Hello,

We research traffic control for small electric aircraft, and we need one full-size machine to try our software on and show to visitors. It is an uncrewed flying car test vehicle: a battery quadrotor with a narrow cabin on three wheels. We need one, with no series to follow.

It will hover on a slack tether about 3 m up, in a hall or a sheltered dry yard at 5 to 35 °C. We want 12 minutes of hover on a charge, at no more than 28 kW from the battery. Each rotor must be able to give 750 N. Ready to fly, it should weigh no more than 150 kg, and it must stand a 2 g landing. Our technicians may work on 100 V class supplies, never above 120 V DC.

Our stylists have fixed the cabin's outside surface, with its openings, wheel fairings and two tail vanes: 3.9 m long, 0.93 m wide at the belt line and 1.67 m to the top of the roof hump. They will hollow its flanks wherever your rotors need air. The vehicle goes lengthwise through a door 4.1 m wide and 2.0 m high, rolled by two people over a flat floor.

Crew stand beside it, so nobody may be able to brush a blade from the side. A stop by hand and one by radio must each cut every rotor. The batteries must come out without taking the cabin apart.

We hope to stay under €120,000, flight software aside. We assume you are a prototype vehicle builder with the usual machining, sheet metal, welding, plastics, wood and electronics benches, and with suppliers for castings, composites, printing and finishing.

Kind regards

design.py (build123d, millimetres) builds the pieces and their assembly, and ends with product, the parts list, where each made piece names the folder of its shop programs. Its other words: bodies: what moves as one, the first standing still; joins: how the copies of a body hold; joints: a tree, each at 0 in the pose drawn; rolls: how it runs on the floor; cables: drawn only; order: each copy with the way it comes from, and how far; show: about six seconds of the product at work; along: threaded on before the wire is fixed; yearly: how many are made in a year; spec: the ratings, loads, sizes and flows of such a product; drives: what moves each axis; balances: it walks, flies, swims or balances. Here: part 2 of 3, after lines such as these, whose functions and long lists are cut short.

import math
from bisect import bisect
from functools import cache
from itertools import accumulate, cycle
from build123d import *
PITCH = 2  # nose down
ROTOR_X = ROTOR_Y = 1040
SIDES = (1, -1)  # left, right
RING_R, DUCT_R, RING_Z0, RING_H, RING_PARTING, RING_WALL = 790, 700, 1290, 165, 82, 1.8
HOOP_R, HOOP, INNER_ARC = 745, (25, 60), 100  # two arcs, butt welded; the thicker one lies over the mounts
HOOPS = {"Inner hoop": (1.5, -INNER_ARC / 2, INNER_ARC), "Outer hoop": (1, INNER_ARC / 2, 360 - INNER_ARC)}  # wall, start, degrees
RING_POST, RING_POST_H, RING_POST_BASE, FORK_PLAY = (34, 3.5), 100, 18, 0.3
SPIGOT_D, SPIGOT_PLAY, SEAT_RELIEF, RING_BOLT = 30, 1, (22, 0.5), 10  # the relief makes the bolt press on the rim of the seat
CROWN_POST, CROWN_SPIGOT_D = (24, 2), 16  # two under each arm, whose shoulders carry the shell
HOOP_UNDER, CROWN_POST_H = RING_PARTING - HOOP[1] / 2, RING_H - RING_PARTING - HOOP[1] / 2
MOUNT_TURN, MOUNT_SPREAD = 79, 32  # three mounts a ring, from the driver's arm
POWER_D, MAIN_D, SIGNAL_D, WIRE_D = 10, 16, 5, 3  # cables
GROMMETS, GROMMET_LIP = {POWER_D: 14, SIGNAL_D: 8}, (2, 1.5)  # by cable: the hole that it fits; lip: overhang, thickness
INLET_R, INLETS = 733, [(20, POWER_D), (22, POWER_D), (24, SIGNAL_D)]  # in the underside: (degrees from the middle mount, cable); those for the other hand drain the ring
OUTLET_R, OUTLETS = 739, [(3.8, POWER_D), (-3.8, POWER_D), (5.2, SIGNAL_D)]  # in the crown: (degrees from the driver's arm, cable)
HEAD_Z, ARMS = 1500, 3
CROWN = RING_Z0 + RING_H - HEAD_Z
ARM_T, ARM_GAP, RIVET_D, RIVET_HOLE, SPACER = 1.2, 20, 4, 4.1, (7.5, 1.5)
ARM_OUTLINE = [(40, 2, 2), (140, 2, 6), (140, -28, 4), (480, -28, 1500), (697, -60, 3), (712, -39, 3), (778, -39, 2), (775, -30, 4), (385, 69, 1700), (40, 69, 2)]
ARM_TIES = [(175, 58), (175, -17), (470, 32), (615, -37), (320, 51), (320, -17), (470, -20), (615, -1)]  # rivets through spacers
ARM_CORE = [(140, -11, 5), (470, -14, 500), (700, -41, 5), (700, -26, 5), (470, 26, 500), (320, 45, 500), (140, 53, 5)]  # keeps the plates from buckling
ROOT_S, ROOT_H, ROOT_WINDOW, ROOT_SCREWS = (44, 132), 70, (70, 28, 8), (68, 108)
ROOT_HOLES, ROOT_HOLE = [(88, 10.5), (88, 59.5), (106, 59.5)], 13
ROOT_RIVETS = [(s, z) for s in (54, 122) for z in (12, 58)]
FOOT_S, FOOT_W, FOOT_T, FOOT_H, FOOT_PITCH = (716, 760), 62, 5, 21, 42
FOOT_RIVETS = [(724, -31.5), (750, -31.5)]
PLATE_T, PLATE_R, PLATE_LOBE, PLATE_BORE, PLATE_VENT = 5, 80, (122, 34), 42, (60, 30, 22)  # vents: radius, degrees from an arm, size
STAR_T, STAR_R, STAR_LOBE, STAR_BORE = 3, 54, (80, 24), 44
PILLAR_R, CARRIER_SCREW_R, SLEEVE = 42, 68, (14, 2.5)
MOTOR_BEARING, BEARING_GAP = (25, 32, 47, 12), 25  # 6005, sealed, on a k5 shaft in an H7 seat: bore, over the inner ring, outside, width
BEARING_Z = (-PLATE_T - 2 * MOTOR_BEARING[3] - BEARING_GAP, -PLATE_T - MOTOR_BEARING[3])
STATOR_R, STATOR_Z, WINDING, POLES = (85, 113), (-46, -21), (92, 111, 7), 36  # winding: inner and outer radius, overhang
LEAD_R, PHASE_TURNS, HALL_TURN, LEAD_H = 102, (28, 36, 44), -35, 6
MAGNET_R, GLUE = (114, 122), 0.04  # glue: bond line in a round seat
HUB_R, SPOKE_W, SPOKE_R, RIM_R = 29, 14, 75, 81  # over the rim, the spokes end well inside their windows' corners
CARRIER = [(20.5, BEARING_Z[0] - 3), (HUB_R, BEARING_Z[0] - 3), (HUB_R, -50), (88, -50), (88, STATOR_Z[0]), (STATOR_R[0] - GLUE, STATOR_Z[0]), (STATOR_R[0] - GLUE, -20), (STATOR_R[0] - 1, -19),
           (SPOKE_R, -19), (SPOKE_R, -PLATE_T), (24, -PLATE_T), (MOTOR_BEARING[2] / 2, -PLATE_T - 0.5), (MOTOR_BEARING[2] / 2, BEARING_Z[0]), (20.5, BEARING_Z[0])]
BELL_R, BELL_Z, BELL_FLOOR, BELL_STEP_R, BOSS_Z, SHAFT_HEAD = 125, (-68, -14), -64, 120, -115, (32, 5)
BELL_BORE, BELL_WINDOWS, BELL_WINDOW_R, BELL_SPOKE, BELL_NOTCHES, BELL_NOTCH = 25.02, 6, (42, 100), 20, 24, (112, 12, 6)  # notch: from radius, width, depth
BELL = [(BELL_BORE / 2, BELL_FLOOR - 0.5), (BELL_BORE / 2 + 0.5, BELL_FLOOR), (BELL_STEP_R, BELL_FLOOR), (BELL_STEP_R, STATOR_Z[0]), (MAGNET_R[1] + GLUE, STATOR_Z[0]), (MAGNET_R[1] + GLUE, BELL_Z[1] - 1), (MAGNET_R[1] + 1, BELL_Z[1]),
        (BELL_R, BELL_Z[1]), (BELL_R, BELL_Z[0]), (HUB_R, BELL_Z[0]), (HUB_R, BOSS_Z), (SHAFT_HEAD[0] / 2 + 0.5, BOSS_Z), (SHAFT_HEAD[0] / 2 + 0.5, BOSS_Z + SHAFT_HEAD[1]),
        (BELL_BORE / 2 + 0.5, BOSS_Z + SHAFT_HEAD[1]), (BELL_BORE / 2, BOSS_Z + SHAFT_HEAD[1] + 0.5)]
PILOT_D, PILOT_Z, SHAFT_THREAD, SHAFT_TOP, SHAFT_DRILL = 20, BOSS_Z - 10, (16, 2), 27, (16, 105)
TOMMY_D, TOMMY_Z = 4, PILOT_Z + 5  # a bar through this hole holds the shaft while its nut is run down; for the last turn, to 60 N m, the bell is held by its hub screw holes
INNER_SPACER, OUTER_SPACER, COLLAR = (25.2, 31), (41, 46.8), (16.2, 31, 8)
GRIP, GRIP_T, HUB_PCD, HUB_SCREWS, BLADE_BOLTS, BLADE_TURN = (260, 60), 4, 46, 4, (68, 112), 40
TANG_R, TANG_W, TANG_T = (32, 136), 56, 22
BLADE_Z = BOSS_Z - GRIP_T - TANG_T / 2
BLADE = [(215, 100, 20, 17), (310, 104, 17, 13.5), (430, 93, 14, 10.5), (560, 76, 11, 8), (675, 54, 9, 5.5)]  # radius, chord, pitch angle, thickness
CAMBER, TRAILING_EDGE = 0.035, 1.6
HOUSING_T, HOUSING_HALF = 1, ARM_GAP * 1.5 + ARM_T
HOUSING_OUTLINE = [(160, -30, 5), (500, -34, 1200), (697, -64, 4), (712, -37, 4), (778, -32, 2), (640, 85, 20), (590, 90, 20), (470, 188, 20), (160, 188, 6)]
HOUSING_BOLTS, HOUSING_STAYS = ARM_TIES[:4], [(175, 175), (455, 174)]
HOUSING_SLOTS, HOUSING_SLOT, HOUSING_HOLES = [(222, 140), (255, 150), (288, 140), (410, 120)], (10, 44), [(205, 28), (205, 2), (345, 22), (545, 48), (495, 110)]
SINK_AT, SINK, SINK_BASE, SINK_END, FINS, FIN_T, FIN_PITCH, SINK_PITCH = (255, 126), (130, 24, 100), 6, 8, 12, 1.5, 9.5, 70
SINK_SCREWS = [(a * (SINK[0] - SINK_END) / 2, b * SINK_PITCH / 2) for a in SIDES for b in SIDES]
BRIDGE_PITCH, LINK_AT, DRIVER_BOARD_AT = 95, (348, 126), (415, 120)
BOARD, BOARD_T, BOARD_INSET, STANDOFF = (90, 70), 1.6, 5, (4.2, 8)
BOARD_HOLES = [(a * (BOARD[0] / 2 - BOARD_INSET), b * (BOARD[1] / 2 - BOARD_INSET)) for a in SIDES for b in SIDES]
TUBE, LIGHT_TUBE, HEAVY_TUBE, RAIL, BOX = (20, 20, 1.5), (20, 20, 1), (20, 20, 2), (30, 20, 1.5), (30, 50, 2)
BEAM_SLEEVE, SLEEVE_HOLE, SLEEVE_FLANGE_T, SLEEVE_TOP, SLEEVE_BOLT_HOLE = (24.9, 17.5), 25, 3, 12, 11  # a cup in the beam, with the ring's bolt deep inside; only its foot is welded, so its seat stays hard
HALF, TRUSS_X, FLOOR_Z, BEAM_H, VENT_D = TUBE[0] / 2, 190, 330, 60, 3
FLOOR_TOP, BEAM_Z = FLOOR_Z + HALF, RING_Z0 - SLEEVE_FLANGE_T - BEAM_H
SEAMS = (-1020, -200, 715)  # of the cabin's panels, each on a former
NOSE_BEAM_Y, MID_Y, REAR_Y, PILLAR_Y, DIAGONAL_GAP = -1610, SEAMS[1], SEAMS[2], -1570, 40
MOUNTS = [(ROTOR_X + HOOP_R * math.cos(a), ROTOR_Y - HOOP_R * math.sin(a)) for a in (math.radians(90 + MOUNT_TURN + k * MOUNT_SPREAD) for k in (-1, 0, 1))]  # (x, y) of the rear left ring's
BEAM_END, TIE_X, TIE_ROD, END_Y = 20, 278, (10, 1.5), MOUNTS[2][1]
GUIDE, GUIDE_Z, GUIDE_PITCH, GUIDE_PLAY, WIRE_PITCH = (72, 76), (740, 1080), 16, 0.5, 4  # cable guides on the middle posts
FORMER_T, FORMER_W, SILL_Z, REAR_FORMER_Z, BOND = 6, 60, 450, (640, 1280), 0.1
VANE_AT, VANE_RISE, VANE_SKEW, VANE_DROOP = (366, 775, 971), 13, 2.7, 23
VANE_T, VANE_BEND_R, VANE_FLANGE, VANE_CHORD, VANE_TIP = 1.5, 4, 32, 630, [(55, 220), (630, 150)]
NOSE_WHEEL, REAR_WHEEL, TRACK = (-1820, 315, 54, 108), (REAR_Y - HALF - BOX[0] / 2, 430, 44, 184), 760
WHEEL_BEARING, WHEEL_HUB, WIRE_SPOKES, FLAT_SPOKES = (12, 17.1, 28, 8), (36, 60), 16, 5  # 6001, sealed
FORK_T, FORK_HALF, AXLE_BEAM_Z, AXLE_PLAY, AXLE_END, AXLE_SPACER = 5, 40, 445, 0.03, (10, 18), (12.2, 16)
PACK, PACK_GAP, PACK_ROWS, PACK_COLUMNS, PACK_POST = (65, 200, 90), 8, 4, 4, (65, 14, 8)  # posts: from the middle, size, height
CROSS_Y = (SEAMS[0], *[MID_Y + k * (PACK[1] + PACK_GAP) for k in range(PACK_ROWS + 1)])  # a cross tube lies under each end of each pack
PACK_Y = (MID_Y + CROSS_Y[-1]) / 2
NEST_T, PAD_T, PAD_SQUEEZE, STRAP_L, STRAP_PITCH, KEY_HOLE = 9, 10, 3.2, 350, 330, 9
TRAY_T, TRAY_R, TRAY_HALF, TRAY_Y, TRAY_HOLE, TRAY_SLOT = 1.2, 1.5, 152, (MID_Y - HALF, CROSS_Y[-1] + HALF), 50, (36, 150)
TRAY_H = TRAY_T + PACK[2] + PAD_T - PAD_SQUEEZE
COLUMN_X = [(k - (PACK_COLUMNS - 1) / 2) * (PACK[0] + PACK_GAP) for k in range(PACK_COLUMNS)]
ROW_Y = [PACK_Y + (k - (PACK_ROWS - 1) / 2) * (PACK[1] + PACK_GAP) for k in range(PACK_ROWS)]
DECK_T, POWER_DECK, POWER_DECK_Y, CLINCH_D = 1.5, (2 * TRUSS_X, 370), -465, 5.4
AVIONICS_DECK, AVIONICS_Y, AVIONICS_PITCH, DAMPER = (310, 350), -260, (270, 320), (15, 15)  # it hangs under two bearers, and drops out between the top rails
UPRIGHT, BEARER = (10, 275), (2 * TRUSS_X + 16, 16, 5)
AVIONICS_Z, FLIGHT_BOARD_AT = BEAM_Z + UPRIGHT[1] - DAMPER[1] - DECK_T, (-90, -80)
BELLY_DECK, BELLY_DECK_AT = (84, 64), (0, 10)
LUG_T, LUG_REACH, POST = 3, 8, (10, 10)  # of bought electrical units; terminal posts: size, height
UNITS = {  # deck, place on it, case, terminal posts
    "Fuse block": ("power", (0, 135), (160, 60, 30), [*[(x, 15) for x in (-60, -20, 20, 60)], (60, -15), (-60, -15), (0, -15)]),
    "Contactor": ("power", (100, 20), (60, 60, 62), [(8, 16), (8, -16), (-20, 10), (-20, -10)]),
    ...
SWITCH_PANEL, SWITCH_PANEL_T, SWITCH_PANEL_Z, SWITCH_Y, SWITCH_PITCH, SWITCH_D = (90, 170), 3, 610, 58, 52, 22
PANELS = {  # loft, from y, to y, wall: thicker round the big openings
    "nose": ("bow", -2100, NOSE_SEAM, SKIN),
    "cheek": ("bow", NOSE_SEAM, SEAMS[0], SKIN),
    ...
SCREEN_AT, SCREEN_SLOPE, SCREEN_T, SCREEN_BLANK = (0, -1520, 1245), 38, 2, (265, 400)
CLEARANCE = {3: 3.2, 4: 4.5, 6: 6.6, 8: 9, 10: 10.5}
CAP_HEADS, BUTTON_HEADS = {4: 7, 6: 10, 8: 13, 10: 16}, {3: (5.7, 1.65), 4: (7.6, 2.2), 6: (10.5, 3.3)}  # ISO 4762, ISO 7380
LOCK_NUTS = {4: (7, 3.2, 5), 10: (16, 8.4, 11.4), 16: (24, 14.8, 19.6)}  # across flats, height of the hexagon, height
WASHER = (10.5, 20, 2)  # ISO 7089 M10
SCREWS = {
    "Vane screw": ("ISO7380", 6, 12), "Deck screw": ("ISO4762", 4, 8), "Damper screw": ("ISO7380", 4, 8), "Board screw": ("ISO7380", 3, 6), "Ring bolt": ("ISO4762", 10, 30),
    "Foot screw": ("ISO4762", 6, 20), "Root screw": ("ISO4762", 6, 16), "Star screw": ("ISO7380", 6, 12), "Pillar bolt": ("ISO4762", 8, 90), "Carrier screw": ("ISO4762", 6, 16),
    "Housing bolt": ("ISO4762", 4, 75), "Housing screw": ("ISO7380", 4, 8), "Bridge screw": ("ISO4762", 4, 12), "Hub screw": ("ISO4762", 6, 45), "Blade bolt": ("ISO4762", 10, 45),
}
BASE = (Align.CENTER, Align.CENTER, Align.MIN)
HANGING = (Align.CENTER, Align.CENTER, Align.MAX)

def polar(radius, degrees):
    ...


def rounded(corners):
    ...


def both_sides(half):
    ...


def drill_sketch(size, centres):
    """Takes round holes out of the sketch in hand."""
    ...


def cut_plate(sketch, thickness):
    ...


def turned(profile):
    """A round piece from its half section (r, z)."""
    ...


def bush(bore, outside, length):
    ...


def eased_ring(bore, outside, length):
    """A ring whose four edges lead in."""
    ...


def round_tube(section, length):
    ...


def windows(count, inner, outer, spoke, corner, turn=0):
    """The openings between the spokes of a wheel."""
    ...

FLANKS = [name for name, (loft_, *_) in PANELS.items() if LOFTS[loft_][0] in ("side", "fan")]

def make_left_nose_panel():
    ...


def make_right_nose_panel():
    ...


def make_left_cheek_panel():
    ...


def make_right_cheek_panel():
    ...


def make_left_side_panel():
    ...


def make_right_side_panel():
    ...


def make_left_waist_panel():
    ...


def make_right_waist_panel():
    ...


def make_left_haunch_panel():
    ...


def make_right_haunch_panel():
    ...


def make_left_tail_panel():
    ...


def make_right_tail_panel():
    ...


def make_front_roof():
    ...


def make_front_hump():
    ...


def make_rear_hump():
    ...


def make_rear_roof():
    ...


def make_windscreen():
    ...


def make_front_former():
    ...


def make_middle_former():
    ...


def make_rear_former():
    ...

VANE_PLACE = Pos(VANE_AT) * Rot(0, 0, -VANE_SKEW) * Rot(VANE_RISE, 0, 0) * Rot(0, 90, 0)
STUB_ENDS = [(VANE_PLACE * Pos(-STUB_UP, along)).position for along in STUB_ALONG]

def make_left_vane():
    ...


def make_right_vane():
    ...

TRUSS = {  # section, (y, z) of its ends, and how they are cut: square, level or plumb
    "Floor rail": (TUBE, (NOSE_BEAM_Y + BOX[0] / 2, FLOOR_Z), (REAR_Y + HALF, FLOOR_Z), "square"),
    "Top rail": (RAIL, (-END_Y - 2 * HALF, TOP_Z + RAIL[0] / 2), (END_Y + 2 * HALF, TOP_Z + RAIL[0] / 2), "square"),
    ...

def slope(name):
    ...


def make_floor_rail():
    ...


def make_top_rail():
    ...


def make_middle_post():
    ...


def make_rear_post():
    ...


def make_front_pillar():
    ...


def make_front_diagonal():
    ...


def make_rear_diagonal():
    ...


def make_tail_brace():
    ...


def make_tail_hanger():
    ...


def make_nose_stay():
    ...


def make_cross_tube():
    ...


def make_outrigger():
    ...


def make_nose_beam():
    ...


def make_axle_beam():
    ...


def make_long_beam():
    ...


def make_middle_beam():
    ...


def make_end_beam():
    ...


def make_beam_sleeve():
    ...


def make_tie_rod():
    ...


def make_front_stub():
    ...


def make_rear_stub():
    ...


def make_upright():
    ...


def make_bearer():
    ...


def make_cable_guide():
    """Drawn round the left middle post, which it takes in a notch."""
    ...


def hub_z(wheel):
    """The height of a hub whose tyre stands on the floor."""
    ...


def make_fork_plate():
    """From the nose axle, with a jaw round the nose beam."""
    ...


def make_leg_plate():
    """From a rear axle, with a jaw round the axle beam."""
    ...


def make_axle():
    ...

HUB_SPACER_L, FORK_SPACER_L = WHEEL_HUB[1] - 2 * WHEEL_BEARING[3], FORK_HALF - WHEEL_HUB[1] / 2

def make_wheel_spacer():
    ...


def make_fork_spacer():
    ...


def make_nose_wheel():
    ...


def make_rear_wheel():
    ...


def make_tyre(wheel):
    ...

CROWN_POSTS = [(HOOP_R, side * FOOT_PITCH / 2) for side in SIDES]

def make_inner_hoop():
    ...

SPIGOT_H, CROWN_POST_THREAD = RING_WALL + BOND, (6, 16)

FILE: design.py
@cache
def make_ring_post():
    """Its spigot is glued in the lower shell, and its fork lies along y."""
    size, thick = RING_POST
    with BuildPart() as part:
        Cylinder(SPIGOT_D / 2, SPIGOT_H, align=BASE)
        with Locations((0, 0, RING_POST_H)):
            Cylinder(size / 2, RING_POST_H - SPIGOT_H, align=HANGING)
            Cylinder(size / 2 - thick, RING_POST_H - RING_POST_BASE, align=HANGING, mode=Mode.SUBTRACT)
            Box(HOOP[0] + FORK_PLAY, 2 * size, RING_POST_H - HOOP_UNDER, align=HANGING, mode=Mode.SUBTRACT)
        Cylinder(SEAT_RELIEF[0] / 2, SEAT_RELIEF[1], align=BASE, mode=Mode.SUBTRACT)
        Cylinder(RING_BOLT / 2, RING_POST_BASE, align=BASE, mode=Mode.SUBTRACT)
    return part.part


@cache
def make_crown_post():
    (size, thick), (screw, depth) = CROWN_POST, CROWN_POST_THREAD
    with BuildPart() as part:
        Cylinder(size / 2, CROWN_POST_H - SPIGOT_H, align=BASE)
        Cylinder(CROWN_SPIGOT_D / 2, CROWN_POST_H, align=BASE)
        Cylinder(size / 2 - thick, CROWN_POST_H - depth, align=BASE, mode=Mode.SUBTRACT)
        Cylinder(screw / 2, CROWN_POST_H, align=BASE, mode=Mode.SUBTRACT)
    return part.part


# ================================================================ Arms and driver housing
@cache
def make_arm_plate():
    outline_ = rounded(ARM_OUTLINE)
    with BuildSketch() as sketch:
        add(outline_)
        drill_sketch(RIVET_HOLE + 0.1, [*ARM_TIES, *ROOT_RIVETS, *FOOT_RIVETS])
    return cut_plate(sketch.sketch, ARM_T)


@cache
def make_arm_core():
    return cut_plate(rounded(ARM_CORE), ARM_GAP)


@cache
def make_arm_spacer():
    return round_tube(SPACER, ARM_GAP)


@cache
def make_housing_stay():
    return round_tube(SPACER, 2 * HOUSING_HALF)


ROOT_THREAD = (6, 14)
ROOT_TAPS = [*[(s, 0, 1) for s in ROOT_SCREWS], (ROOT_SCREWS[0], ROOT_H, -1)]  # (s, height, way in)


@cache
def make_arm_root():
    with BuildPart() as part:
        with BuildSketch():
            with Locations((sum(ROOT_S) / 2, ROOT_H / 2)):
                RectangleRounded(ROOT_S[1] - ROOT_S[0], ROOT_H, 2)
                RectangleRounded(*ROOT_WINDOW, mode=Mode.SUBTRACT)
            drill_sketch(RIVET_HOLE, ROOT_RIVETS)
            drill_sketch(ROOT_HOLE, ROOT_HOLES)
        extrude(amount=ARM_GAP)
        with Locations(*[Plane((s, z, ARM_GAP / 2), z_dir=(0, way, 0)) for s, z, way in ROOT_TAPS]):
            Cylinder(ROOT_THREAD[0] / 2, ROOT_THREAD[1], align=BASE, mode=Mode.SUBTRACT)
    return part.part


@cache
def make_arm_foot():
    """It stands on the ring's crown, with its screws on the y axis."""
    length, middle = FOOT_S[1] - FOOT_S[0], sum(FOOT_S) / 2 - HOOP_R
    with BuildPart() as part:
        with BuildSketch():
            with Locations((middle, 0)):
                RectangleRounded(length, FOOT_W, 6)
            drill_sketch(CLEARANCE[6], [(0, t) for _, t in CROWN_POSTS])
        extrude(amount=FOOT_T)
        with Locations((middle, 0)):
            Box(length, ARM_GAP, FOOT_H, align=BASE)
        with Locations(*[Plane((s - HOOP_R, 0, z - CROWN), z_dir=(0, 1, 0)) for s, z in FOOT_RIVETS]):
            Cylinder(RIVET_HOLE / 2, FOOT_W, mode=Mode.SUBTRACT)
    return part.part


ARM_TURNS = [360 * k / ARMS for k in range(ARMS)]
SPOKE_TURNS = [turn + 180 / ARMS for turn in ARM_TURNS]


def lobed_disc(radius, lobe, bore, screws):
    """A disc with a lobe under or over each arm, and holes for the pillars between them."""
    reach, width = lobe
    with BuildSketch() as sketch:
        Circle(radius)
        with PolarLocations(reach / 2, ARMS):
            RectangleRounded(reach, width, 8)
        fillet([v for v in sketch.vertices() if abs(math.hypot(v.X, v.Y) - radius) < 1e-3], 6)
        drill_sketch(bore, [(0, 0)])
        drill_sketch(CLEARANCE[8], [polar(PILLAR_R, turn) for turn in SPOKE_TURNS])
        drill_sketch(CLEARANCE[6], [polar(s, turn) for s in screws for turn in ARM_TURNS])
    return sketch.sketch


@cache
def make_motor_plate():
    """It hangs under the arms and keeps the motor's upper bearing in."""
    disc = lobed_disc(PLATE_R, PLATE_LOBE, PLATE_BORE, ROOT_SCREWS)
    with BuildSketch() as sketch:
        add(disc)
        drill_sketch(CLEARANCE[6], [polar(CARRIER_SCREW_R, turn) for turn in SPOKE_TURNS])
        drill_sketch(PLATE_VENT[2], [polar(PLATE_VENT[0], turn + side * PLATE_VENT[1]) for turn in ARM_TURNS for side in SIDES])
    return cut_plate(sketch.sketch, PLATE_T)


@cache
def make_star_plate():
    return cut_plate(lobed_disc(STAR_R, STAR_LOBE, STAR_BORE, ROOT_SCREWS[:1]), STAR_T)


@cache
def make_pillar():
    return round_tube(SLEEVE, ROOT_H)


def shifted(points, by):
    return [(u + by[0], v + by[1]) for u, v in points]


LINK_CASE = (40, 76, 38)
LINK_SCREWS = [(0, side * (LINK_CASE[1] / 2 + LUG_REACH)) for side in SIDES]


@cache
def make_housing_plate():
    outline_ = rounded(HOUSING_OUTLINE)
    with BuildSketch() as sketch:
        add(outline_)
        drill_sketch(CLEARANCE[4], [*HOUSING_BOLTS, *HOUSING_STAYS, *shifted(SINK_SCREWS, SINK_AT), *shifted(LINK_SCREWS, LINK_AT)])
        drill_sketch(STANDOFF[0], shifted(BOARD_HOLES, DRIVER_BOARD_AT))
        drill_sketch(14, HOUSING_HOLES)
        with Locations(*HOUSING_SLOTS):
            SlotOverall(HOUSING_SLOT[1], HOUSING_SLOT[0], rotation=90, mode=Mode.SUBTRACT)
    return cut_plate(sketch.sketch, HOUSING_T)


def sink_section():
    """A stock finned profile; the tips of its fins lie at y = 0."""
    half, height, root = SINK[0] / 2, SINK[1], SINK[1] - SINK_BASE
    fins = [(k - (FINS - 1) / 2) * FIN_PITCH for k in range(FINS)]
    comb = [p for x in fins for p in ((x - FIN_T / 2, root), (x - FIN_T / 2, 0), (x + FIN_T / 2, 0), (x + FIN_T / 2, root))]
    return [(-half, height), (-half, 0), (SINK_END - half, 0), (SINK_END - half, root), *comb, (half - SINK_END, root), (half - SINK_END, 0), (half, 0), (half, height)]


SINK_THREAD = (4, 12)


@cache
def make_heat_sink():
    with BuildPart() as part:
        with BuildSketch():
            Polygon(*sink_section(), align=None)
        extrude(amount=SINK[2] / 2, both=True)
        with Locations(*[Plane((x, 0, z), z_dir=(0, 1, 0)) for x, z in SINK_SCREWS]):
            Cylinder(SINK_THREAD[0] / 2, SINK_THREAD[1], align=BASE, mode=Mode.SUBTRACT)
        with Locations(*[Plane((side * BRIDGE_PITCH / 2, SINK[1], 0), z_dir=(0, -1, 0)) for side in SIDES]):
            Cylinder(SINK_THREAD[0] / 2, SINK_BASE, align=BASE, mode=Mode.SUBTRACT)
    return part.part


def circuit_board():
    with BuildSketch() as sketch:
        RectangleRounded(*BOARD, 3)
        drill_sketch(CLEARANCE[3], BOARD_HOLES)
    return cut_plate(sketch.sketch, BOARD_T)


@cache
def make_driver_board():
    return circuit_board()


def make_flight_board():
    return circuit_board()


# ================================================================ Motor and propeller
CARRIER_TAPS = [*[(polar(PILLAR_R, turn), 8, 16) for turn in SPOKE_TURNS], *[(polar(CARRIER_SCREW_R, turn), 6, 14) for turn in SPOKE_TURNS]]  # place, thread, depth
HUB_HOLES = [polar(HUB_PCD / 2, 360 * (k + 0.5) / HUB_SCREWS) for k in range(HUB_SCREWS)]
HUB_THREAD = (6, 18)


def carrier_windows():
    return windows(ARMS, HUB_R + 0.5, RIM_R, SPOKE_W, 9, SPOKE_TURNS[0])


def bell_windows():
    return windows(BELL_WINDOWS, *BELL_WINDOW_R, BELL_SPOKE, 7)


@cache
def make_stator_carrier():
    blank, gaps = turned(CARRIER), carrier_windows()
    with BuildPart() as part:
        add(blank)
        extrude(gaps, -100, mode=Mode.SUBTRACT)
        for centre, thread, depth in CARRIER_TAPS:
            with Locations((*centre, -PLATE_T)):
                Cylinder(thread / 2, depth, align=HANGING, mode=Mode.SUBTRACT)
    return part.part


@cache
def make_bell():
    blank, gaps = turned(BELL), bell_windows()
    start, width, depth = BELL_NOTCH
    with BuildPart() as part:
        add(blank)
        extrude(gaps, -100, mode=Mode.SUBTRACT)
        with BuildSketch(Plane.XY.offset(BELL_Z[0])):
            with PolarLocations(BELL_R, BELL_NOTCHES):
                SlotOverall(2 * (BELL_R - start), width)
        extrude(amount=depth, mode=Mode.SUBTRACT)
        with Locations(*[(x, y, BOSS_Z) for x, y in HUB_HOLES]):
            Cylinder(HUB_THREAD[0] / 2, HUB_THREAD[1], align=BASE, mode=Mode.SUBTRACT)
    return part.part


SHAFT_SEAT = BOSS_Z + SHAFT_HEAD[1]
SHAFT_SHOULDER, SHAFT_RELIEF = -PLATE_T - 1, (13, 3.5)
SHAFT_UPPER = [(SHAFT_THREAD[0] / 2 - 1.5, SHAFT_TOP), (SHAFT_THREAD[0] / 2, SHAFT_TOP - 1.5), (SHAFT_THREAD[0] / 2, SHAFT_SHOULDER + SHAFT_RELIEF[1]), (SHAFT_RELIEF[0] / 2, SHAFT_SHOULDER + SHAFT_RELIEF[1]),
               (SHAFT_RELIEF[0] / 2, SHAFT_SHOULDER), (MOTOR_BEARING[0] / 2 - 1, SHAFT_SHOULDER), (MOTOR_BEARING[0] / 2, SHAFT_SHOULDER - 1), (MOTOR_BEARING[0] / 2, SHAFT_SEAT), (SHAFT_HEAD[0] / 2, SHAFT_SEAT)]
SHAFT_LOWER = [(SHAFT_HEAD[0] / 2, BOSS_Z + 0.5), (PILOT_D / 2 - 0.02, BOSS_Z + 0.5), (PILOT_D / 2 - 0.02, PILOT_Z + 1), (PILOT_D / 2 - 1, PILOT_Z)]


@cache
def make_motor_shaft():
    size, depth = SHAFT_DRILL
    point = size / 2 / math.tan(math.radians(70))
    blank = turned([(0, SHAFT_TOP), *SHAFT_UPPER, *SHAFT_LOWER, (size / 2, PILOT_Z), (size / 2, PILOT_Z + depth - point), (0, PILOT_Z + depth)])
    with BuildPart() as part:
        add(blank)
        with Locations(Plane((0, 0, TOMMY_Z), z_dir=(0, 1, 0))):
            Cylinder(TOMMY_D / 2, 2 * PILOT_D, mode=Mode.SUBTRACT)
    return part.part


BELL_SPACER_L = BEARING_Z[0] - BELL_FLOOR


@cache
def make_bell_spacer():
    return eased_ring(*INNER_SPACER, BELL_SPACER_L)


@cache
def make_inner_spacer():
    return eased_ring(*INNER_SPACER, BEARING_GAP)


@cache
def make_outer_spacer():
    return eased_ring(*OUTER_SPACER, BEARING_GAP)


@cache
def make_shaft_collar():
    return eased_ring(*COLLAR)


@cache
def make_stator():
    inner, outer, overhang = WINDING
    core = eased_ring(2 * STATOR_R[0], 2 * STATOR_R[1], STATOR_Z[1] - STATOR_Z[0])
    with BuildPart() as part:
        add(Pos(0, 0, STATOR_Z[0]) * core)
        with BuildSketch(Plane.XY.offset(STATOR_Z[0] - overhang)):
            with PolarLocations((inner + outer) / 2, POLES):
                Rectangle(outer - inner - 1, 14)
        extrude(amount=STATOR_Z[1] - STATOR_Z[0] + 2 * overhang)
        with Locations(*[(*polar(LEAD_R, turn), STATOR_Z[1]) for turn in (*PHASE_TURNS, HALL_TURN)]):
            Cylinder(5, overhang + LEAD_H, align=BASE)
    return part.part


@cache
def make_magnet_ring():
    return eased_ring(2 * MAGNET_R[0], 2 * MAGNET_R[1], STATOR_Z[1] - STATOR_Z[0])


@cache
def make_grip_plate():
    with BuildSketch() as sketch:
        RectangleRounded(*GRIP, 20)
        drill_sketch(PILOT_D, [(0, 0)])
        drill_sketch(CLEARANCE[6], HUB_HOLES)
        drill_sketch(CLEARANCE[10], [(side * r, 0) for r in BLADE_BOLTS for side in SIDES])
    return cut_plate(sketch.sketch, GRIP_T)


@cache
def make_hub_block():
    blank = eased_ring(PILOT_D, 2 * HUB_R, TANG_T)
    with BuildPart() as part:
        add(blank)
        with Locations(*HUB_HOLES):
            Cylinder(CLEARANCE[6] / 2, TANG_T, align=BASE, mode=Mode.SUBTRACT)
    return part.part


def aerofoil(radius, chord, pitch, thick):
    """A blade section that leads toward +y: its back, nose, face and trailing edge."""
    def point(along, side):
        half = thick * (1.4845 * math.sqrt(along) - 0.63 * along - 1.758 * along ** 2 + 1.4215 * along ** 3 - 0.518 * along ** 4) + TRAILING_EDGE / 2 * along
        return Vector(radius, (0.42 - along) * chord, 4 * CAMBER * chord * along * (1 - along) + side * half).rotate(Axis.X, pitch)

    flank_, nose = (1, 0.8, 0.6, 0.42, 0.28, 0.17, 0.1), (0.1, 0.045, 0.012)
    return Wire([Edge.make_spline([point(a, 1) for a in flank_]), Edge.make_spline([*[point(a, 1) for a in nose], point(0, 0), *[point(a, -1) for a in nose[::-1]]]),
                 Edge.make_spline([point(a, -1) for a in flank_[::-1]]), Edge.make_line(point(1, -1), point(1, 1))])


@cache
def make_anticlockwise_blade():
    sections = [Face(aerofoil(*row)) for row in BLADE]
    tang = Face(Wire.make_polygon([(TANG_R[1], a * TANG_W / 2, b * TANG_T / 2) for a, b in ((-1, 1), (1, 1), (1, -1), (-1, -1))]))
    with BuildPart() as part:
        loft(sections)
        loft([tang, sections[0]], ruled=True)
        extrude(tang, TANG_R[1] - TANG_R[0], dir=(-1, 0, 0))
        with Locations(*[(r, 0) for r in BLADE_BOLTS]):
            Cylinder(5.05, TANG_T, mode=Mode.SUBTRACT)
    return part.part


@cache
def make_clockwise_blade():
    return mirror(make_anticlockwise_blade(), Plane.XZ)


# ================================================================ Battery tray and decks
def tray_holes():
    """Of the floor (x, y), of each wall (y, z) and of each flange (x, y)."""
    return [(x, y) for x in COLUMN_X for y in ROW_Y], [(y + side * PACK[1] / 4, TRAY_H / 2) for y in ROW_Y for side in SIDES], [(STRAP_PITCH / 2, y) for y in ROW_Y]


def make_battery_tray():
    """A folded hat section, with cooling holes under and beside the packs."""
    floor, walls, flanges = tray_holes()
    lip, inner, outer = STRAP_L / 2, TRAY_R, TRAY_R + TRAY_T
    under = [(TRAY_HALF + TRAY_T, 0, outer), (TRAY_HALF + TRAY_T, TRAY_H - TRAY_T, inner), (lip, TRAY_H - TRAY_T, 0)]
    over = [(lip, TRAY_H, 0), (TRAY_HALF, TRAY_H, outer), (TRAY_HALF, TRAY_T, inner)]
    section = Plane.XZ.offset(-TRAY_Y[1]) * rounded(both_sides([*under, *over]))
    with BuildPart() as part:
        extrude(section, TRAY_Y[1] - TRAY_Y[0])
        with BuildSketch():
            with Locations(*floor):
                SlotOverall(TRAY_SLOT[1], TRAY_SLOT[0], rotation=90)
        extrude(amount=TRAY_T, mode=Mode.SUBTRACT)
        with Locations(*[Plane((0, y, z), z_dir=(1, 0, 0)) for y, z in walls]):
            Cylinder(TRAY_HOLE / 2, STRAP_L, mode=Mode.SUBTRACT)
        with Locations(*[(side * x, y, TRAY_H) for x, y in flanges for side in SIDES]):
            Cylinder(CLINCH_D / 2, 2 * TRAY_T, mode=Mode.SUBTRACT)
    return part.part


def make_pack_nest():
    with BuildSketch() as sketch:
        with Locations((0, PACK_Y)):
            RectangleRounded(PACK_COLUMNS * (PACK[0] + PACK_GAP) + PACK_GAP, PACK_ROWS * (PACK[1] + PACK_GAP) + PACK_GAP, 4)
        with Locations(*tray_holes()[0]):
            RectangleRounded(PACK[0] + 0.4, PACK[1] + 0.4, 4, mode=Mode.SUBTRACT)
    return cut_plate(sketch.sketch, NEST_T)


@cache
def make_pack_strap():
    """A tube, stiff enough to squeeze its pad all along. The screws pass through its top and clamp its floor."""
    width, height, thick = LIGHT_TUBE
    with BuildPart() as part:
        Box(STRAP_L, width, height)
        Box(STRAP_L, width - 2 * thick, height - 2 * thick, mode=Mode.SUBTRACT)
        with Locations(*[(side * STRAP_PITCH / 2, 0) for side in SIDES]):
            Cylinder(KEY_HOLE / 2, height, align=BASE, mode=Mode.SUBTRACT)
            Cylinder(CLEARANCE[4] / 2, height, align=HANGING, mode=Mode.SUBTRACT)
    return part.part


@cache
def make_pack_pad():
    with BuildSketch() as sketch:
        RectangleRounded(2 * COLUMN_X[-1] + PACK[0], LIGHT_TUBE[0], 5)
    return cut_plate(sketch.sketch, PAD_T)


def lugs(case):
    return [(side * (case[0] / 2 + LUG_REACH), 0) for side in SIDES]


def deck_nuts(deck):
    return [p for on, at, case, _ in UNITS.values() if on == deck for p in shifted(lugs(case), at)]


def make_power_deck():
    with BuildSketch() as sketch:
        RectangleRounded(*POWER_DECK, 6)
        drill_sketch(CLINCH_D, deck_nuts("power"))
        drill_sketch(50, [*[(x, -66) for x in (-130, -65, 0, 65, 130)], *[(side * 140, 135) for side in SIDES]])
    return cut_plate(sketch.sketch, DECK_T)


def make_belly_deck():
    with BuildSketch() as sketch:
        with Locations(BELLY_DECK_AT):
            RectangleRounded(*BELLY_DECK, 6)
        drill_sketch(CLINCH_D, deck_nuts("belly"))
    return cut_plate(sketch.sketch, DECK_T)


DAMPER_AT = [(a * AVIONICS_PITCH[0] / 2, b * AVIONICS_PITCH[1] / 2) for a in SIDES for b in SIDES]


def make_avionics_deck():
    with BuildSketch() as sketch:
        RectangleRounded(*AVIONICS_DECK, 12)
        drill_sketch(CLINCH_D, deck_nuts("avionics"))
        drill_sketch(CLEARANCE[4], DAMPER_AT)
        drill_sketch(STANDOFF[0], shifted(BOARD_HOLES, FLIGHT_BOARD_AT))
        drill_sketch(70, [(10, -120), (95, -100), (-90, 0), (-5, 0), (-70, 132)])
    return cut_plate(sketch.sketch, DECK_T)


SWITCHES = [(SWITCH_Y, k * SWITCH_PITCH) for k in (-1, 0, 1)]  # stop button, arming key, lamp


def make_switch_panel():
    with BuildSketch() as sketch:
        RectangleRounded(*SWITCH_PANEL, 6, align=(Align.MIN, Align.CENTER))
        drill_sketch(SWITCH_D + 0.3, SWITCHES)  # IEC 60947-5-1, 22 mm
    return cut_plate(sketch.sketch, SWITCH_PANEL_T)


# ================================================================ Bought units and standard parts
@cache
def make_battery_pack():
    reach, size, height = PACK_POST
    with BuildPart() as part:
        with BuildSketch():
            RectangleRounded(*PACK[:2], 4)
        extrude(amount=PACK[2])
        with Locations(*[(0, side * reach, PACK[2]) for side in SIDES]):
            Box(size, size, height, align=BASE)
    return part.part


def cased_unit(case, holes, hole=CLEARANCE[4], lug=LUG_T, posts=()):
    """An electrical unit on a base with two lugs, with terminal posts on top."""
    along = abs(holes[0][0]) > abs(holes[0][1])
    with BuildPart() as part:
        with BuildSketch():
            RectangleRounded(*case[:2], 6)
        extrude(amount=case[2])
        with BuildSketch():
            SlotCenterToCenter(math.dist(*holes), 14, rotation=0 if along else 90)
        extrude(amount=lug)
        with Locations(*holes):
            Cylinder(hole / 2, lug, align=BASE, mode=Mode.SUBTRACT)
        for x, y in posts:
            with Locations((x, y, case[2])):
                Cylinder(POST[0] / 2, POST[1], align=BASE)
    return part.part


@cache
def make_unit(name):
    _, _, case, posts = UNITS[name]
    return cased_unit(case, lugs(case), posts=posts)


BRIDGE_CASE, BRIDGE_LUG = (BRIDGE_PITCH - 2 * LUG_REACH, 70, 22), 6


@cache
def make_bridge():
    return cased_unit(BRIDGE_CASE, lugs(BRIDGE_CASE), lug=BRIDGE_LUG)


LINK_LUG = 8


@cache
def make_link_capacitor():
    return cased_unit(LINK_CASE, LINK_SCREWS, 4, LINK_LUG)


@cache
def make_grommet(cable_d):
    bore, groove, (overhang, lip) = cable_d / 2 + 0.1, GROMMETS[cable_d] / 2, GROMMET_LIP
    half = [(bore, -lip), (groove + overhang / 2, -lip), (groove + overhang, 0), (groove, 0)]
    return turned([*half, *[(r, RING_WALL - z) for r, z in half[::-1]]])


@cache
def make_damper():
    """A rubber bobbin, with an M4 stud in one end and a tapped hole in the other."""
    size, height = DAMPER
    return turned([(0, -10), (2, -10), (2, 0), (size / 2, 0), (size / 2, height), (2, height), (2, height - 7), (0, height - 7)])


SWITCH_BODY = [(0, -40), (9, -40), (9, -14), (SWITCH_D / 2, -14), (SWITCH_D / 2, 0), (14.5, 0), (14.5, 6)]


def make_stop_button():
    return turned([*SWITCH_BODY, (9, 6), (9, 14), (20, 16), (20, 24), (12, 28), (0, 29)])


def make_key_switch():
    barrel = turned([*SWITCH_BODY, (10, 12), (0, 12)])
    with BuildPart() as part:
        add(barrel)
        Box(20, 3, 34, align=BASE)
    return part.part


def make_lamp():
    return turned([*SWITCH_BODY, (13, 6), (13, 12), (9, 14), (0, 15)])


@cache
def make_ring_nut():
    return bush(SWITCH_D, 29, 6)


@cache
def make_cap_screw(size, length):
    with BuildPart() as part:
        Cylinder(CAP_HEADS[size] / 2, size, align=BASE)
        Cylinder(size / 2, length, align=HANGING)
        with BuildSketch(Plane.XY.offset(size)):
            RegularPolygon(0.4 * size, 6, major_radius=False)
        extrude(amount=-0.55 * size, mode=Mode.SUBTRACT)
    return part.part


@cache
def make_button_screw(size, length):
    head, height = BUTTON_HEADS[size]
    return turned([(0, -length), (size / 2, -length), (size / 2, 0), (head / 2, 0), (head / 2, 0.15 * height), (0.45 * head, 0.4 * height), (0.2 * head, height), (0, height)])


def make_screw(standard, size, length):
    return (make_cap_screw if standard == "ISO4762" else make_button_screw)(size, length)


@cache
def make_lock_nut(size):
    flats, hexagon, height = LOCK_NUTS[size]
    with BuildPart() as part:
        with BuildSketch():
            RegularPolygon(flats / 2, 6, major_radius=False)
        extrude(amount=hexagon)
        with Locations((0, 0, hexagon)):
            Cone(0.47 * flats, 0.4 * flats, height - hexagon, align=BASE)
        Cylinder(size / 2, height, align=BASE, mode=Mode.SUBTRACT)
    return part.part


@cache
def make_axle_washer():
    return bush(*WASHER)


RIVET_GRIP = ARM_GAP + 2 * ARM_T


@cache
def make_rivet():
    head = [(RIVET_D / 2, 0), (3.5, 0), (2.3, 1.7), (0, 2.4)]
    return turned([*head, *[(r, -RIVET_GRIP - z) for r, z in head[::-1]]])


@cache
def make_clinch_nut():
    return turned([(2, -0.9), (CLINCH_D / 2, -0.9), (CLINCH_D / 2, 0), (3.95, 0), (3.95, 2), (2, 2)])


@cache
def make_standoff():
    return bush(3, *STANDOFF)


@cache
def make_inner_ring(bearing):
    return eased_ring(bearing[0], bearing[1], bearing[3])


@cache
def make_outer_ring(bearing):
    return eased_ring(bearing[1] + 0.4, bearing[2], bearing[3])


# ================================================================ Where the copies stand, in the airframe
STANCE = Rot(PITCH, 0, 0)
FLIP, TO_FRONT, TO_REAR, TO_LEFT = Rot(180, 0, 0), Rot(90, 0, 0), Rot(-90, 0, 0), Rot(0, 90, 0)  # where a piece's z then points
LENGTHWISE = Location(Plane.YZ)  # a flat piece drawn as (y, z)
ROTORS = {"front left": (1, -1), "front right": (-1, -1), "rear right": (-1, 1), "rear left": (1, 1)}
HANDS = [-a * b for a, b in ROTORS.values()]  # 1: it turns clockwise, and its mounts lie anticlockwise of the driver's arm
HEADS = [Pos(a * ROTOR_X, b * ROTOR_Y, HEAD_Z) * Rot(0, 0, -90 * b) for a, b in ROTORS.values()]
RINGS = [head * Pos(0, 0, RING_Z0 - HEAD_Z) for head in HEADS]
MOUNTED_RINGS = [ring * Rot(0, 0, hand * MOUNT_TURN) for ring, hand in zip(RINGS, HANDS)]
ARM_PLACES = [head * Rot(0, 0, turn) for head in HEADS for turn in ARM_TURNS]
HUBS = [head * Rot(0, 0, BLADE_TURN) for head in HEADS]
WHEELS = {"nose": (0, NOSE_WHEEL), "left": (TRACK / 2, REAR_WHEEL), "right": (-TRACK / 2, REAR_WHEEL)}
AXLES = [Pos(x, wheel[0], hub_z(wheel)) * LENGTHWISE for x, wheel in WHEELS.values()]
TRAY, POWER, AVIONICS = Pos(0, 0, FLOOR_TOP), Pos(0, POWER_DECK_Y, FLOOR_TOP), Pos(0, AVIONICS_Y, AVIONICS_Z)
BELLY = Pos(0, CROSS_Y[-1] - HALF + BELLY_DECK[1] / 2 + BELLY_DECK_AT[1], FLOOR_Z - HALF) * FLIP
DECKS = {"power": POWER, "avionics": AVIONICS, "belly": BELLY}
SWITCH_PLACE = Pos(TRUSS_X + HALF, MID_Y - HALF, SWITCH_PANEL_Z) * LENGTHWISE
ARM_FACE, HOUSING_FACE = ARM_GAP / 2 + ARM_T, HOUSING_HALF + HOUSING_T


def on(frames, *places):
    return [frame * place for frame in frames for place in places]


def across(points, t, turn=TO_FRONT):
    """Places in an arm, with their z across it."""
    return [Pos(s, t, z) * turn for s, z in points]


def truss_places(name, x=TRUSS_X):
    _, (y0, z0), (y1, z1), _ = TRUSS[name]
    way = (0, *polar(1, slope(name)))
    return [Location(Plane((side * x, (y0 + y1) / 2, (z0 + z1) / 2), way, (1, 0, 0))) for side in SIDES]


def stub_places(along):
    left = Plane(STUB_ENDS[along], (0, math.cos(math.radians(VANE_SKEW)), 0), (1, 0, 0))
    return [Pos(side * left.origin.X, left.origin.Y, left.origin.Z) * Rot(0, 0, -side * VANE_SKEW) * Location(Plane((0, 0, 0), (0, -1, 0), (side, 0, 0))) for side in SIDES]


def unit_place(name):
    deck, at, *_ = UNITS[name]
    return DECKS[deck] * Pos(*at, DECK_T)


def grommet_places(cable_d):
    """In each ring's underside, then in its crown."""
    return [ring * place for ring, hand in zip(RINGS, HANDS) for place in (
        *[Pos(polar(INLET_R, hand * (MOUNT_TURN - turn))) for turn, size in INLETS if size == cable_d], *[Pos(*polar(OUTLET_R, turn), RING_H - RING_WALL) for turn, size in OUTLETS if size == cable_d])]


MOUNT_POINTS = on(MOUNTED_RINGS, *[Rot(0, 0, k * MOUNT_SPREAD) * Pos(HOOP_R, 0) for k in (-1, 0, 1)])
CROWN_POINTS = on(ARM_PLACES, *[Pos(s, t, CROWN) for s, t in CROWN_POSTS])
ARM_RIVETS = [[*ROOT_RIVETS, *FOOT_RIVETS, *[p for p in ARM_TIES if k or p not in HOUSING_BOLTS]] for k in range(ARMS)]
DRIVER_BOARD = Pos(DRIVER_BOARD_AT[0], HOUSING_FACE - STANDOFF[1], DRIVER_BOARD_AT[1]) * TO_FRONT
FLIGHT_BOARD = AVIONICS * Pos(*FLIGHT_BOARD_AT, STANDOFF[1])
BOARDS = [*on(HEADS, DRIVER_BOARD), FLIGHT_BOARD]
BRIDGE, LINK = Pos(SINK_AT[0], SINK[1] - HOUSING_HALF, SINK_AT[1]) * TO_REAR, Pos(LINK_AT[0], -HOUSING_HALF, LINK_AT[1]) * TO_REAR
BLADE_POINTS = [Pos(side * r, 0) for side in SIDES for r in BLADE_BOLTS]
GRIP_UNDER = BOSS_Z - 2 * GRIP_T - TANG_T
FLANGE_POINTS = [TRAY * Pos(side * x, y, TRAY_H) for x, y in tray_holes()[2] for side in SIDES]
LUG_POINTS = [unit_place(name) * Pos(p) for name in UNITS for p in lugs(UNITS[name][2])]
SWITCH_POINTS = [SWITCH_PLACE * Pos(*p, SWITCH_PANEL_T) for p in SWITCHES]
BEAM_LEVEL, FORK_FACE = BEAM_Z + BEAM_H / 2, FORK_HALF + FORK_T
PLACES = {
    **{name: truss_places(name) for name in TRUSS},
    "Nose stay": truss_places("Nose stay", x=FORK_FACE + HALF),
    "Cross tube": [Pos(0, y, FLOOR_Z) for y in CROSS_Y],
    "Outrigger": [Pos(0, -MOUNTS[1][1], FLOOR_TOP + HALF)],
    "Nose beam": [Pos(0, NOSE_BEAM_Y, FLOOR_Z)],
    "Axle beam": [Pos(0, REAR_WHEEL[0], AXLE_BEAM_Z)],
    **{name: [Pos(0, end * y, BEAM_LEVEL) for end in (-1, 1)] for name, (_, y) in zip(("Long beam", "Middle beam", "End beam"), MOUNTS)},
    "Beam sleeve": [Pos(side * x, end * y, BEAM_Z) for x, y in MOUNTS for end in (-1, 1) for side in SIDES],
    "Tie rod": [Pos(side * TIE_X, -MOUNTS[1][1], FLOOR_TOP + TUBE[1]) * Rot(0, 0, 90 + 90 * side) for side in SIDES],
    "Front stub": stub_places(0),
    "Rear stub": stub_places(1),
    "Upright": [Pos(math.copysign(TRUSS_X, x), AVIONICS_Y + y, BEAM_Z) for x, y in DAMPER_AT],
    "Bearer": [Pos(0, AVIONICS_Y + y, BEAM_Z + UPRIGHT[1]) for _, y in DAMPER_AT[:2]],
    "Cable guide": [Pos(side * TRUSS_X, MID_Y, z) * Rot(0, 90 - 90 * side, 0) * Pos(0, 0, -FORMER_T / 2) for z in GUIDE_Z for side in SIDES],
    "Fork plate": on(AXLES[:1], Pos(0, 0, FORK_HALF), Pos(0, 0, -FORK_FACE)),
    "Leg plate": on(AXLES[1:], Pos(0, 0, FORK_HALF), Pos(0, 0, -FORK_FACE)),
    "Battery tray": [TRAY],
    "Power deck": [POWER],
    "Belly deck": [BELLY],
    "Switch panel": [SWITCH_PLACE],
    "Front former": [Pos(0, SEAMS[0] + FORMER_T / 2) * TO_FRONT],
    "Middle former": [Pos(0, SEAMS[1] + FORMER_T / 2) * TO_FRONT],
    "Rear former": [Pos(0, REAR_Y) * Rot(0, 0, 90 - 90 * side) * Pos(0, FORMER_T / 2) * TO_FRONT for side in SIDES],
    **{f"{hand} {name} panel": [Pos()] for name in FLANKS for hand in ("Left", "Right")},
    **{name.capitalize(): [Pos()] for name in PANELS if name not in FLANKS},
    "Windscreen": [Pos(SCREEN_AT) * Rot(SCREEN_SLOPE, 0, 0)],
    "Left vane": [VANE_PLACE],
    "Right vane": [Pos(-VANE_AT[0], *VANE_AT[1:]) * Rot(0, 0, VANE_SKEW) * Rot(VANE_RISE, 0, 0) * Rot(0, 0, 180) * TO_LEFT],

    "Vane screw": [place * Pos(0, 0, VANE_T) for k in range(2) for place in stub_places(k)],
    "Axle": AXLES,
    "Nose wheel": AXLES[:1],
    "Nose tyre": AXLES[:1],
    "Rear wheel": AXLES[1:],
    "Rear tyre": AXLES[1:],
    **{name: on(AXLES, Pos(0, 0, HUB_SPACER_L / 2), Pos(0, 0, -WHEEL_HUB[1] / 2)) for name in ("Wheel bearing inner ring", "Wheel bearing outer ring")},
    "Wheel spacer": on(AXLES, Pos(0, 0, -HUB_SPACER_L / 2)),
    "Fork spacer": on(AXLES, Pos(0, 0, WHEEL_HUB[1] / 2), Pos(0, 0, -FORK_HALF)),
    "Axle washer": on(on(AXLES, Pos(), FLIP), Pos(0, 0, FORK_FACE)),
    "Axle nut": on(on(AXLES, Pos(), FLIP), Pos(0, 0, FORK_FACE + WASHER[2])),
    "Pack nest": [TRAY * Pos(0, 0, TRAY_T)],
    "Battery pack": [TRAY * Pos(x, y, TRAY_T) for x, y in tray_holes()[0]],
    "Pack pad": [TRAY * Pos(0, y, TRAY_H - PAD_T) for y in ROW_Y],
    "Pack strap": [TRAY * Pos(0, y, TRAY_H + LIGHT_TUBE[1] / 2) for y in ROW_Y],
    "Clinch nut": [*on(FLANGE_POINTS, Pos(0, 0, -TRAY_T) * FLIP), *on(LUG_POINTS, Pos(0, 0, -DECK_T) * FLIP)],
    "Deck screw": [*on(FLANGE_POINTS, Pos(0, 0, LIGHT_TUBE[2])), *on(LUG_POINTS, Pos(0, 0, LUG_T))],
    **{name: [unit_place(name)] for name in UNITS},
    "Stop button": SWITCH_POINTS[:1],
    "Key switch": SWITCH_POINTS[1:2],
    "Lamp": SWITCH_POINTS[2:],
    "Ring nut": on(SWITCH_POINTS, Pos(0, 0, -SWITCH_PANEL_T) * FLIP),
    "Damper": [AVIONICS * Pos(*p, DECK_T + DAMPER[1]) * FLIP for p in DAMPER_AT],
    "Damper screw": [AVIONICS * Pos(p) * FLIP for p in DAMPER_AT],
    "Avionics deck": [AVIONICS],
    "Flight board": [FLIGHT_BOARD],
    "Driver board": BOARDS[:-1],
    "Standoff": on(BOARDS, *[Pos(*p, -STANDOFF[1]) for p in BOARD_HOLES]),
    "Board screw": on(BOARDS, *[Pos(*p, BOARD_T) for p in BOARD_HOLES]),
    **{name: on(MOUNTED_RINGS, Pos(0, 0, RING_PARTING)) for name in HOOPS},
    "Ring post": MOUNT_POINTS,
    "Crown post": on(CROWN_POINTS, Pos(0, 0, -CROWN_POST_H)),
    "Lower ring shell": MOUNTED_RINGS,
    "Upper ring shell": RINGS,
    "Power grommet": grommet_places(POWER_D),
    "Signal grommet": grommet_places(SIGNAL_D),
    "Ring bolt": on(MOUNT_POINTS, Pos(0, 0, -SLEEVE_TOP) * FLIP),
    "Arm plate": on(ARM_PLACES, *across([(0, 0)], -ARM_GAP / 2), *across([(0, 0)], ARM_FACE)),
    "Arm core": on(ARM_PLACES, *across([(0, 0)], ARM_GAP / 2)),
    "Arm root": on(ARM_PLACES, *across([(0, 0)], ARM_GAP / 2)),
    "Arm foot": on(ARM_PLACES, Pos(HOOP_R, 0, CROWN)),
    "Arm spacer": [*on(ARM_PLACES, *across(ARM_TIES, ARM_GAP / 2)), *on(HEADS, *across(HOUSING_BOLTS, -ARM_FACE), *across(HOUSING_BOLTS, HOUSING_HALF))],
    "Rivet": [arm * place for k, arm in enumerate(ARM_PLACES) for place in across(ARM_RIVETS[k % ARMS], -ARM_FACE)],
    "Foot screw": on(CROWN_POINTS, Pos(0, 0, FOOT_T)),
    "Root screw": on(ARM_PLACES, *[Pos(s, 0, -PLATE_T) * FLIP for s in ROOT_SCREWS]),
    "Star screw": on(ARM_PLACES, Pos(ROOT_SCREWS[0], 0, ROOT_H + STAR_T)),
    "Motor plate": on(HEADS, Pos(0, 0, -PLATE_T)),
    "Star plate": on(HEADS, Pos(0, 0, ROOT_H)),
    "Pillar": on(HEADS, *[Pos(polar(PILLAR_R, turn)) for turn in SPOKE_TURNS]),
    "Pillar bolt": on(HEADS, *[Pos(*polar(PILLAR_R, turn), ROOT_H + STAR_T) for turn in SPOKE_TURNS]),
    "Carrier screw": on(HEADS, *[Pos(polar(CARRIER_SCREW_R, turn)) for turn in SPOKE_TURNS]),
    "Housing plate": on(HEADS, *across([(0, 0)], -HOUSING_HALF), *across([(0, 0)], HOUSING_FACE)),
    "Housing stay": on(HEADS, *across(HOUSING_STAYS, HOUSING_HALF)),
    "Housing bolt": on(HEADS, *across([*HOUSING_BOLTS, *HOUSING_STAYS], -HOUSING_FACE)),
    "Housing nut": on(HEADS, *across([*HOUSING_BOLTS, *HOUSING_STAYS], HOUSING_FACE, TO_REAR)),
    "Heat sink": on(HEADS, Pos(SINK_AT[0], -HOUSING_HALF, SINK_AT[1])),
    "Housing screw": on(HEADS, *across([*shifted(SINK_SCREWS, SINK_AT), *shifted(LINK_SCREWS, LINK_AT)], -HOUSING_FACE)),
    "Bridge": on(HEADS, BRIDGE),
    "Bridge screw": on(on(HEADS, BRIDGE), *[Pos(*p, BRIDGE_LUG) for p in lugs(BRIDGE_CASE)]),
    "Link capacitor": on(HEADS, LINK),
    **{name: HEADS for name in ("Stator carrier", "Stator", "Motor shaft")},
    **{name: on(HEADS, *[Pos(0, 0, z) for z in BEARING_Z]) for name in ("Motor bearing inner ring", "Motor bearing outer ring")},
    **{name: on(HEADS, Pos(0, 0, BEARING_Z[1] - BEARING_GAP)) for name in ("Inner spacer", "Outer spacer")},
    "Bell": HUBS,
    "Bell spacer": on(HEADS, Pos(0, 0, BELL_FLOOR)),
    "Magnet ring": on(HEADS, Pos(0, 0, STATOR_Z[0])),
    "Shaft collar": on(HEADS, Pos(0, 0, -PLATE_T)),
    "Shaft nut": on(HEADS, Pos(0, 0, COLLAR[2] - PLATE_T)),
    "Grip plate": on(HUBS, Pos(0, 0, GRIP_UNDER), Pos(0, 0, BOSS_Z - GRIP_T)),
    "Hub block": on(HUBS, Pos(0, 0, GRIP_UNDER + GRIP_T)),
    "Hub screw": on(HUBS, *[Pos(*p, GRIP_UNDER) * FLIP for p in HUB_HOLES]),
    **{name: on([hub for hub, h in zip(HUBS, HANDS) if h == hand], *[Pos(0, 0, BLADE_Z) * Rot(0, 0, turn) for turn in (0, 180)]) for name, hand in (("Clockwise blade", 1), ("Anticlockwise blade", -1))},
    "Blade bolt": on(on(HUBS, *BLADE_POINTS), Pos(0, 0, BOSS_Z)),
    "Blade nut": on(on(HUBS, *BLADE_POINTS), Pos(0, 0, GRIP_UNDER) * FLIP),
}
AT = {name: on([STANCE], *places) for name, places in PLACES.items()}

if __name__ == "__main__":
    assembly = Compound(children=[
        *[at * make_floor_rail() for at in AT["Floor rail"]],  # Floor rail
        *[at * make_top_rail() for at in AT["Top rail"]],  # Top rail
        *[at * make_middle_post() for at in AT["Middle post"]],  # Middle post
        *[at * make_rear_post() for at in AT["Rear post"]],  # Rear post
        *[at * make_front_pillar() for at in AT["Front pillar"]],  # Front pillar
        *[at * make_front_diagonal() for at in AT["Front diagonal"]],  # Front diagonal
        *[at * make_rear_diagonal() for at in AT["Rear diagonal"]],  # Rear diagonal
        *[at * make_tail_brace() for at in AT["Tail brace"]],  # Tail brace
        *[at * make_tail_hanger() for at in AT["Tail hanger"]],  # Tail hanger
        *[at * make_nose_stay() for at in AT["Nose stay"]],  # Nose stay
        *[at * make_cross_tube() for at in AT["Cross tube"]],  # Cross tube
        AT["Outrigger"][0] * make_outrigger(),  # Outrigger-1
        AT["Nose beam"][0] * make_nose_beam(),  # Nose beam-1
        AT["Axle beam"][0] * make_axle_beam(),  # Axle beam-1
        *[at * make_long_beam() for at in AT["Long beam"]],  # Long beam
        *[at * make_middle_beam() for at in AT["Middle beam"]],  # Middle beam
        *[at * make_end_beam() for at in AT["End beam"]],  # End beam
        *[at * make_beam_sleeve() for at in AT["Beam sleeve"]],  # Beam sleeve
        *[at * make_tie_rod() for at in AT["Tie rod"]],  # Tie rod
        *[at * make_front_stub() for at in AT["Front stub"]],  # Front stub
        *[at * make_rear_stub() for at in AT["Rear stub"]],  # Rear stub
        *[at * make_upright() for at in AT["Upright"]],  # Upright
        *[at * make_bearer() for at in AT["Bearer"]],  # Bearer
        *[at * make_cable_guide() for at in AT["Cable guide"]],  # Cable guide
        *[at * make_fork_plate() for at in AT["Fork plate"]],  # Fork plate
        *[at * make_leg_plate() for at in AT["Leg plate"]],  # Leg plate
        AT["Battery tray"][0] * make_battery_tray(),  # Battery tray-1
        AT["Power deck"][0] * make_power_deck(),  # Power deck-1
        AT["Belly deck"][0] * make_belly_deck(),  # Belly deck-1
        AT["Switch panel"][0] * make_switch_panel(),  # Switch panel-1
        AT["Front former"][0] * make_front_former(),  # Front former-1
        AT["Middle former"][0] * make_middle_former(),  # Middle former-1
        *[at * make_rear_former() for at in AT["Rear former"]],  # Rear former
        AT["Left nose panel"][0] * make_left_nose_panel(),  # Left nose panel-1
        AT["Right nose panel"][0] * make_right_nose_panel(),  # Right nose panel-1
        AT["Left cheek panel"][0] * make_left_cheek_panel(),  # Left cheek panel-1
        AT["Right cheek panel"][0] * make_right_cheek_panel(),  # Right cheek panel-1
        AT["Left side panel"][0] * make_left_side_panel(),  # Left side panel-1
        AT["Right side panel"][0] * make_right_side_panel(),  # Right side panel-1
        AT["Left waist panel"][0] * make_left_waist_panel(),  # Left waist panel-1
        AT["Right waist panel"][0] * make_right_waist_panel(),  # Right waist panel-1
        AT["Left haunch panel"][0] * make_left_haunch_panel(),  # Left haunch panel-1
        AT["Right haunch panel"][0] * make_right_haunch_panel(),  # Right haunch panel-1
        AT["Left tail panel"][0] * make_left_tail_panel(),  # Left tail panel-1
        AT["Right tail panel"][0] * make_right_tail_panel(),  # Right tail panel-1
        AT["Front roof"][0] * make_front_roof(),  # Front roof-1
        AT["Front hump"][0] * make_front_hump(),  # Front hump-1
        AT["Rear hump"][0] * make_rear_hump(),  # Rear hump-1
        AT["Rear roof"][0] * make_rear_roof(),  # Rear roof-1
        AT["Windscreen"][0] * make_windscreen(),  # Windscreen-1
        AT["Left vane"][0] * make_left_vane(),  # Left vane-1
        AT["Right vane"][0] * make_right_vane(),  # Right vane-1
        *[at * make_screw(*SCREWS["Vane screw"]) for at in AT["Vane screw"]],  # Vane screw
        *[at * make_axle() for at in AT["Axle"]],  # Axle
        AT["Nose wheel"][0] * make_nose_wheel(),  # Nose wheel-1
        AT["Nose tyre"][0] * make_tyre(NOSE_WHEEL),  # Nose tyre-1
        *[at * make_rear_wheel() for at in AT["Rear wheel"]],  # Rear wheel
        *[at * make_tyre(REAR_WHEEL) for at in AT["Rear tyre"]],  # Rear tyre
        *[at * make_inner_ring(WHEEL_BEARING) for at in AT["Wheel bearing inner ring"]],  # Wheel bearing inner ring
        *[at * make_outer_ring(WHEEL_BEARING) for at in AT["Wheel bearing outer ring"]],  # Wheel bearing outer ring
        *[at * make_wheel_spacer() for at in AT["Wheel spacer"]],  # Wheel spacer
        *[at * make_fork_spacer() for at in AT["Fork spacer"]],  # Fork spacer
        *[at * make_axle_washer() for at in AT["Axle washer"]],  # Axle washer
        *[at * make_lock_nut(10) for at in AT["Axle nut"]],  # Axle nut
        AT["Pack nest"][0] * make_pack_nest(),  # Pack nest-1
        *[at * make_battery_pack() for at in AT["Battery pack"]],  # Battery pack
        *[at * make_pack_pad() for at in AT["Pack pad"]],  # Pack pad
        *[at * make_pack_strap() for at in AT["Pack strap"]],  # Pack strap
        *[at * make_clinch_nut() for at in AT["Clinch nut"]],  # Clinch nut
        *[at * make_screw(*SCREWS["Deck screw"]) for at in AT["Deck screw"]],  # Deck screw
        AT["Fuse block"][0] * make_unit("Fuse block"),  # Fuse block-1
        AT["Contactor"][0] * make_unit("Contactor"),  # Contactor-1
        AT["Precharge unit"][0] * make_unit("Precharge unit"),  # Precharge unit-1
        AT["Converter"][0] * make_unit("Converter"),  # Converter-1
        AT["Plus busbar"][0] * make_unit("Plus busbar"),  # Plus busbar-1
        AT["Minus busbar"][0] * make_unit("Minus busbar"),  # Minus busbar-1
        AT["Navigation unit"][0] * make_unit("Navigation unit"),  # Navigation unit-1
        AT["Radio"][0] * make_unit("Radio"),  # Radio-1
        AT["Backup battery"][0] * make_unit("Backup battery"),  # Backup battery-1
        AT["Rangefinder"][0] * make_unit("Rangefinder"),  # Rangefinder-1
        AT["Stop button"][0] * make_stop_button(),  # Stop button-1
        AT["Key switch"][0] * make_key_switch(),  # Key switch-1
        AT["Lamp"][0] * make_lamp(),  # Lamp-1
        *[at * make_ring_nut() for at in AT["Ring nut"]],  # Ring nut
        *[at * make_damper() for at in AT["Damper"]],  # Damper
        *[at * make_screw(*SCREWS["Damper screw"]) for at in AT["Damper screw"]],  # Damper screw
        AT["Avionics deck"][0] * make_avionics_deck(),  # Avionics deck-1
        AT["Flight board"][0] * make_flight_board(),  # Flight board-1
        *[at * make_driver_board() for at in AT["Driver board"]],  # Driver board
        *[at * make_standoff() for at in AT["Standoff"]],  # Standoff
        *[at * make_screw(*SCREWS["Board screw"]) for at in AT["Board screw"]],  # Board screw
        *[at * make_inner_hoop() for at in AT["Inner hoop"]],  # Inner hoop
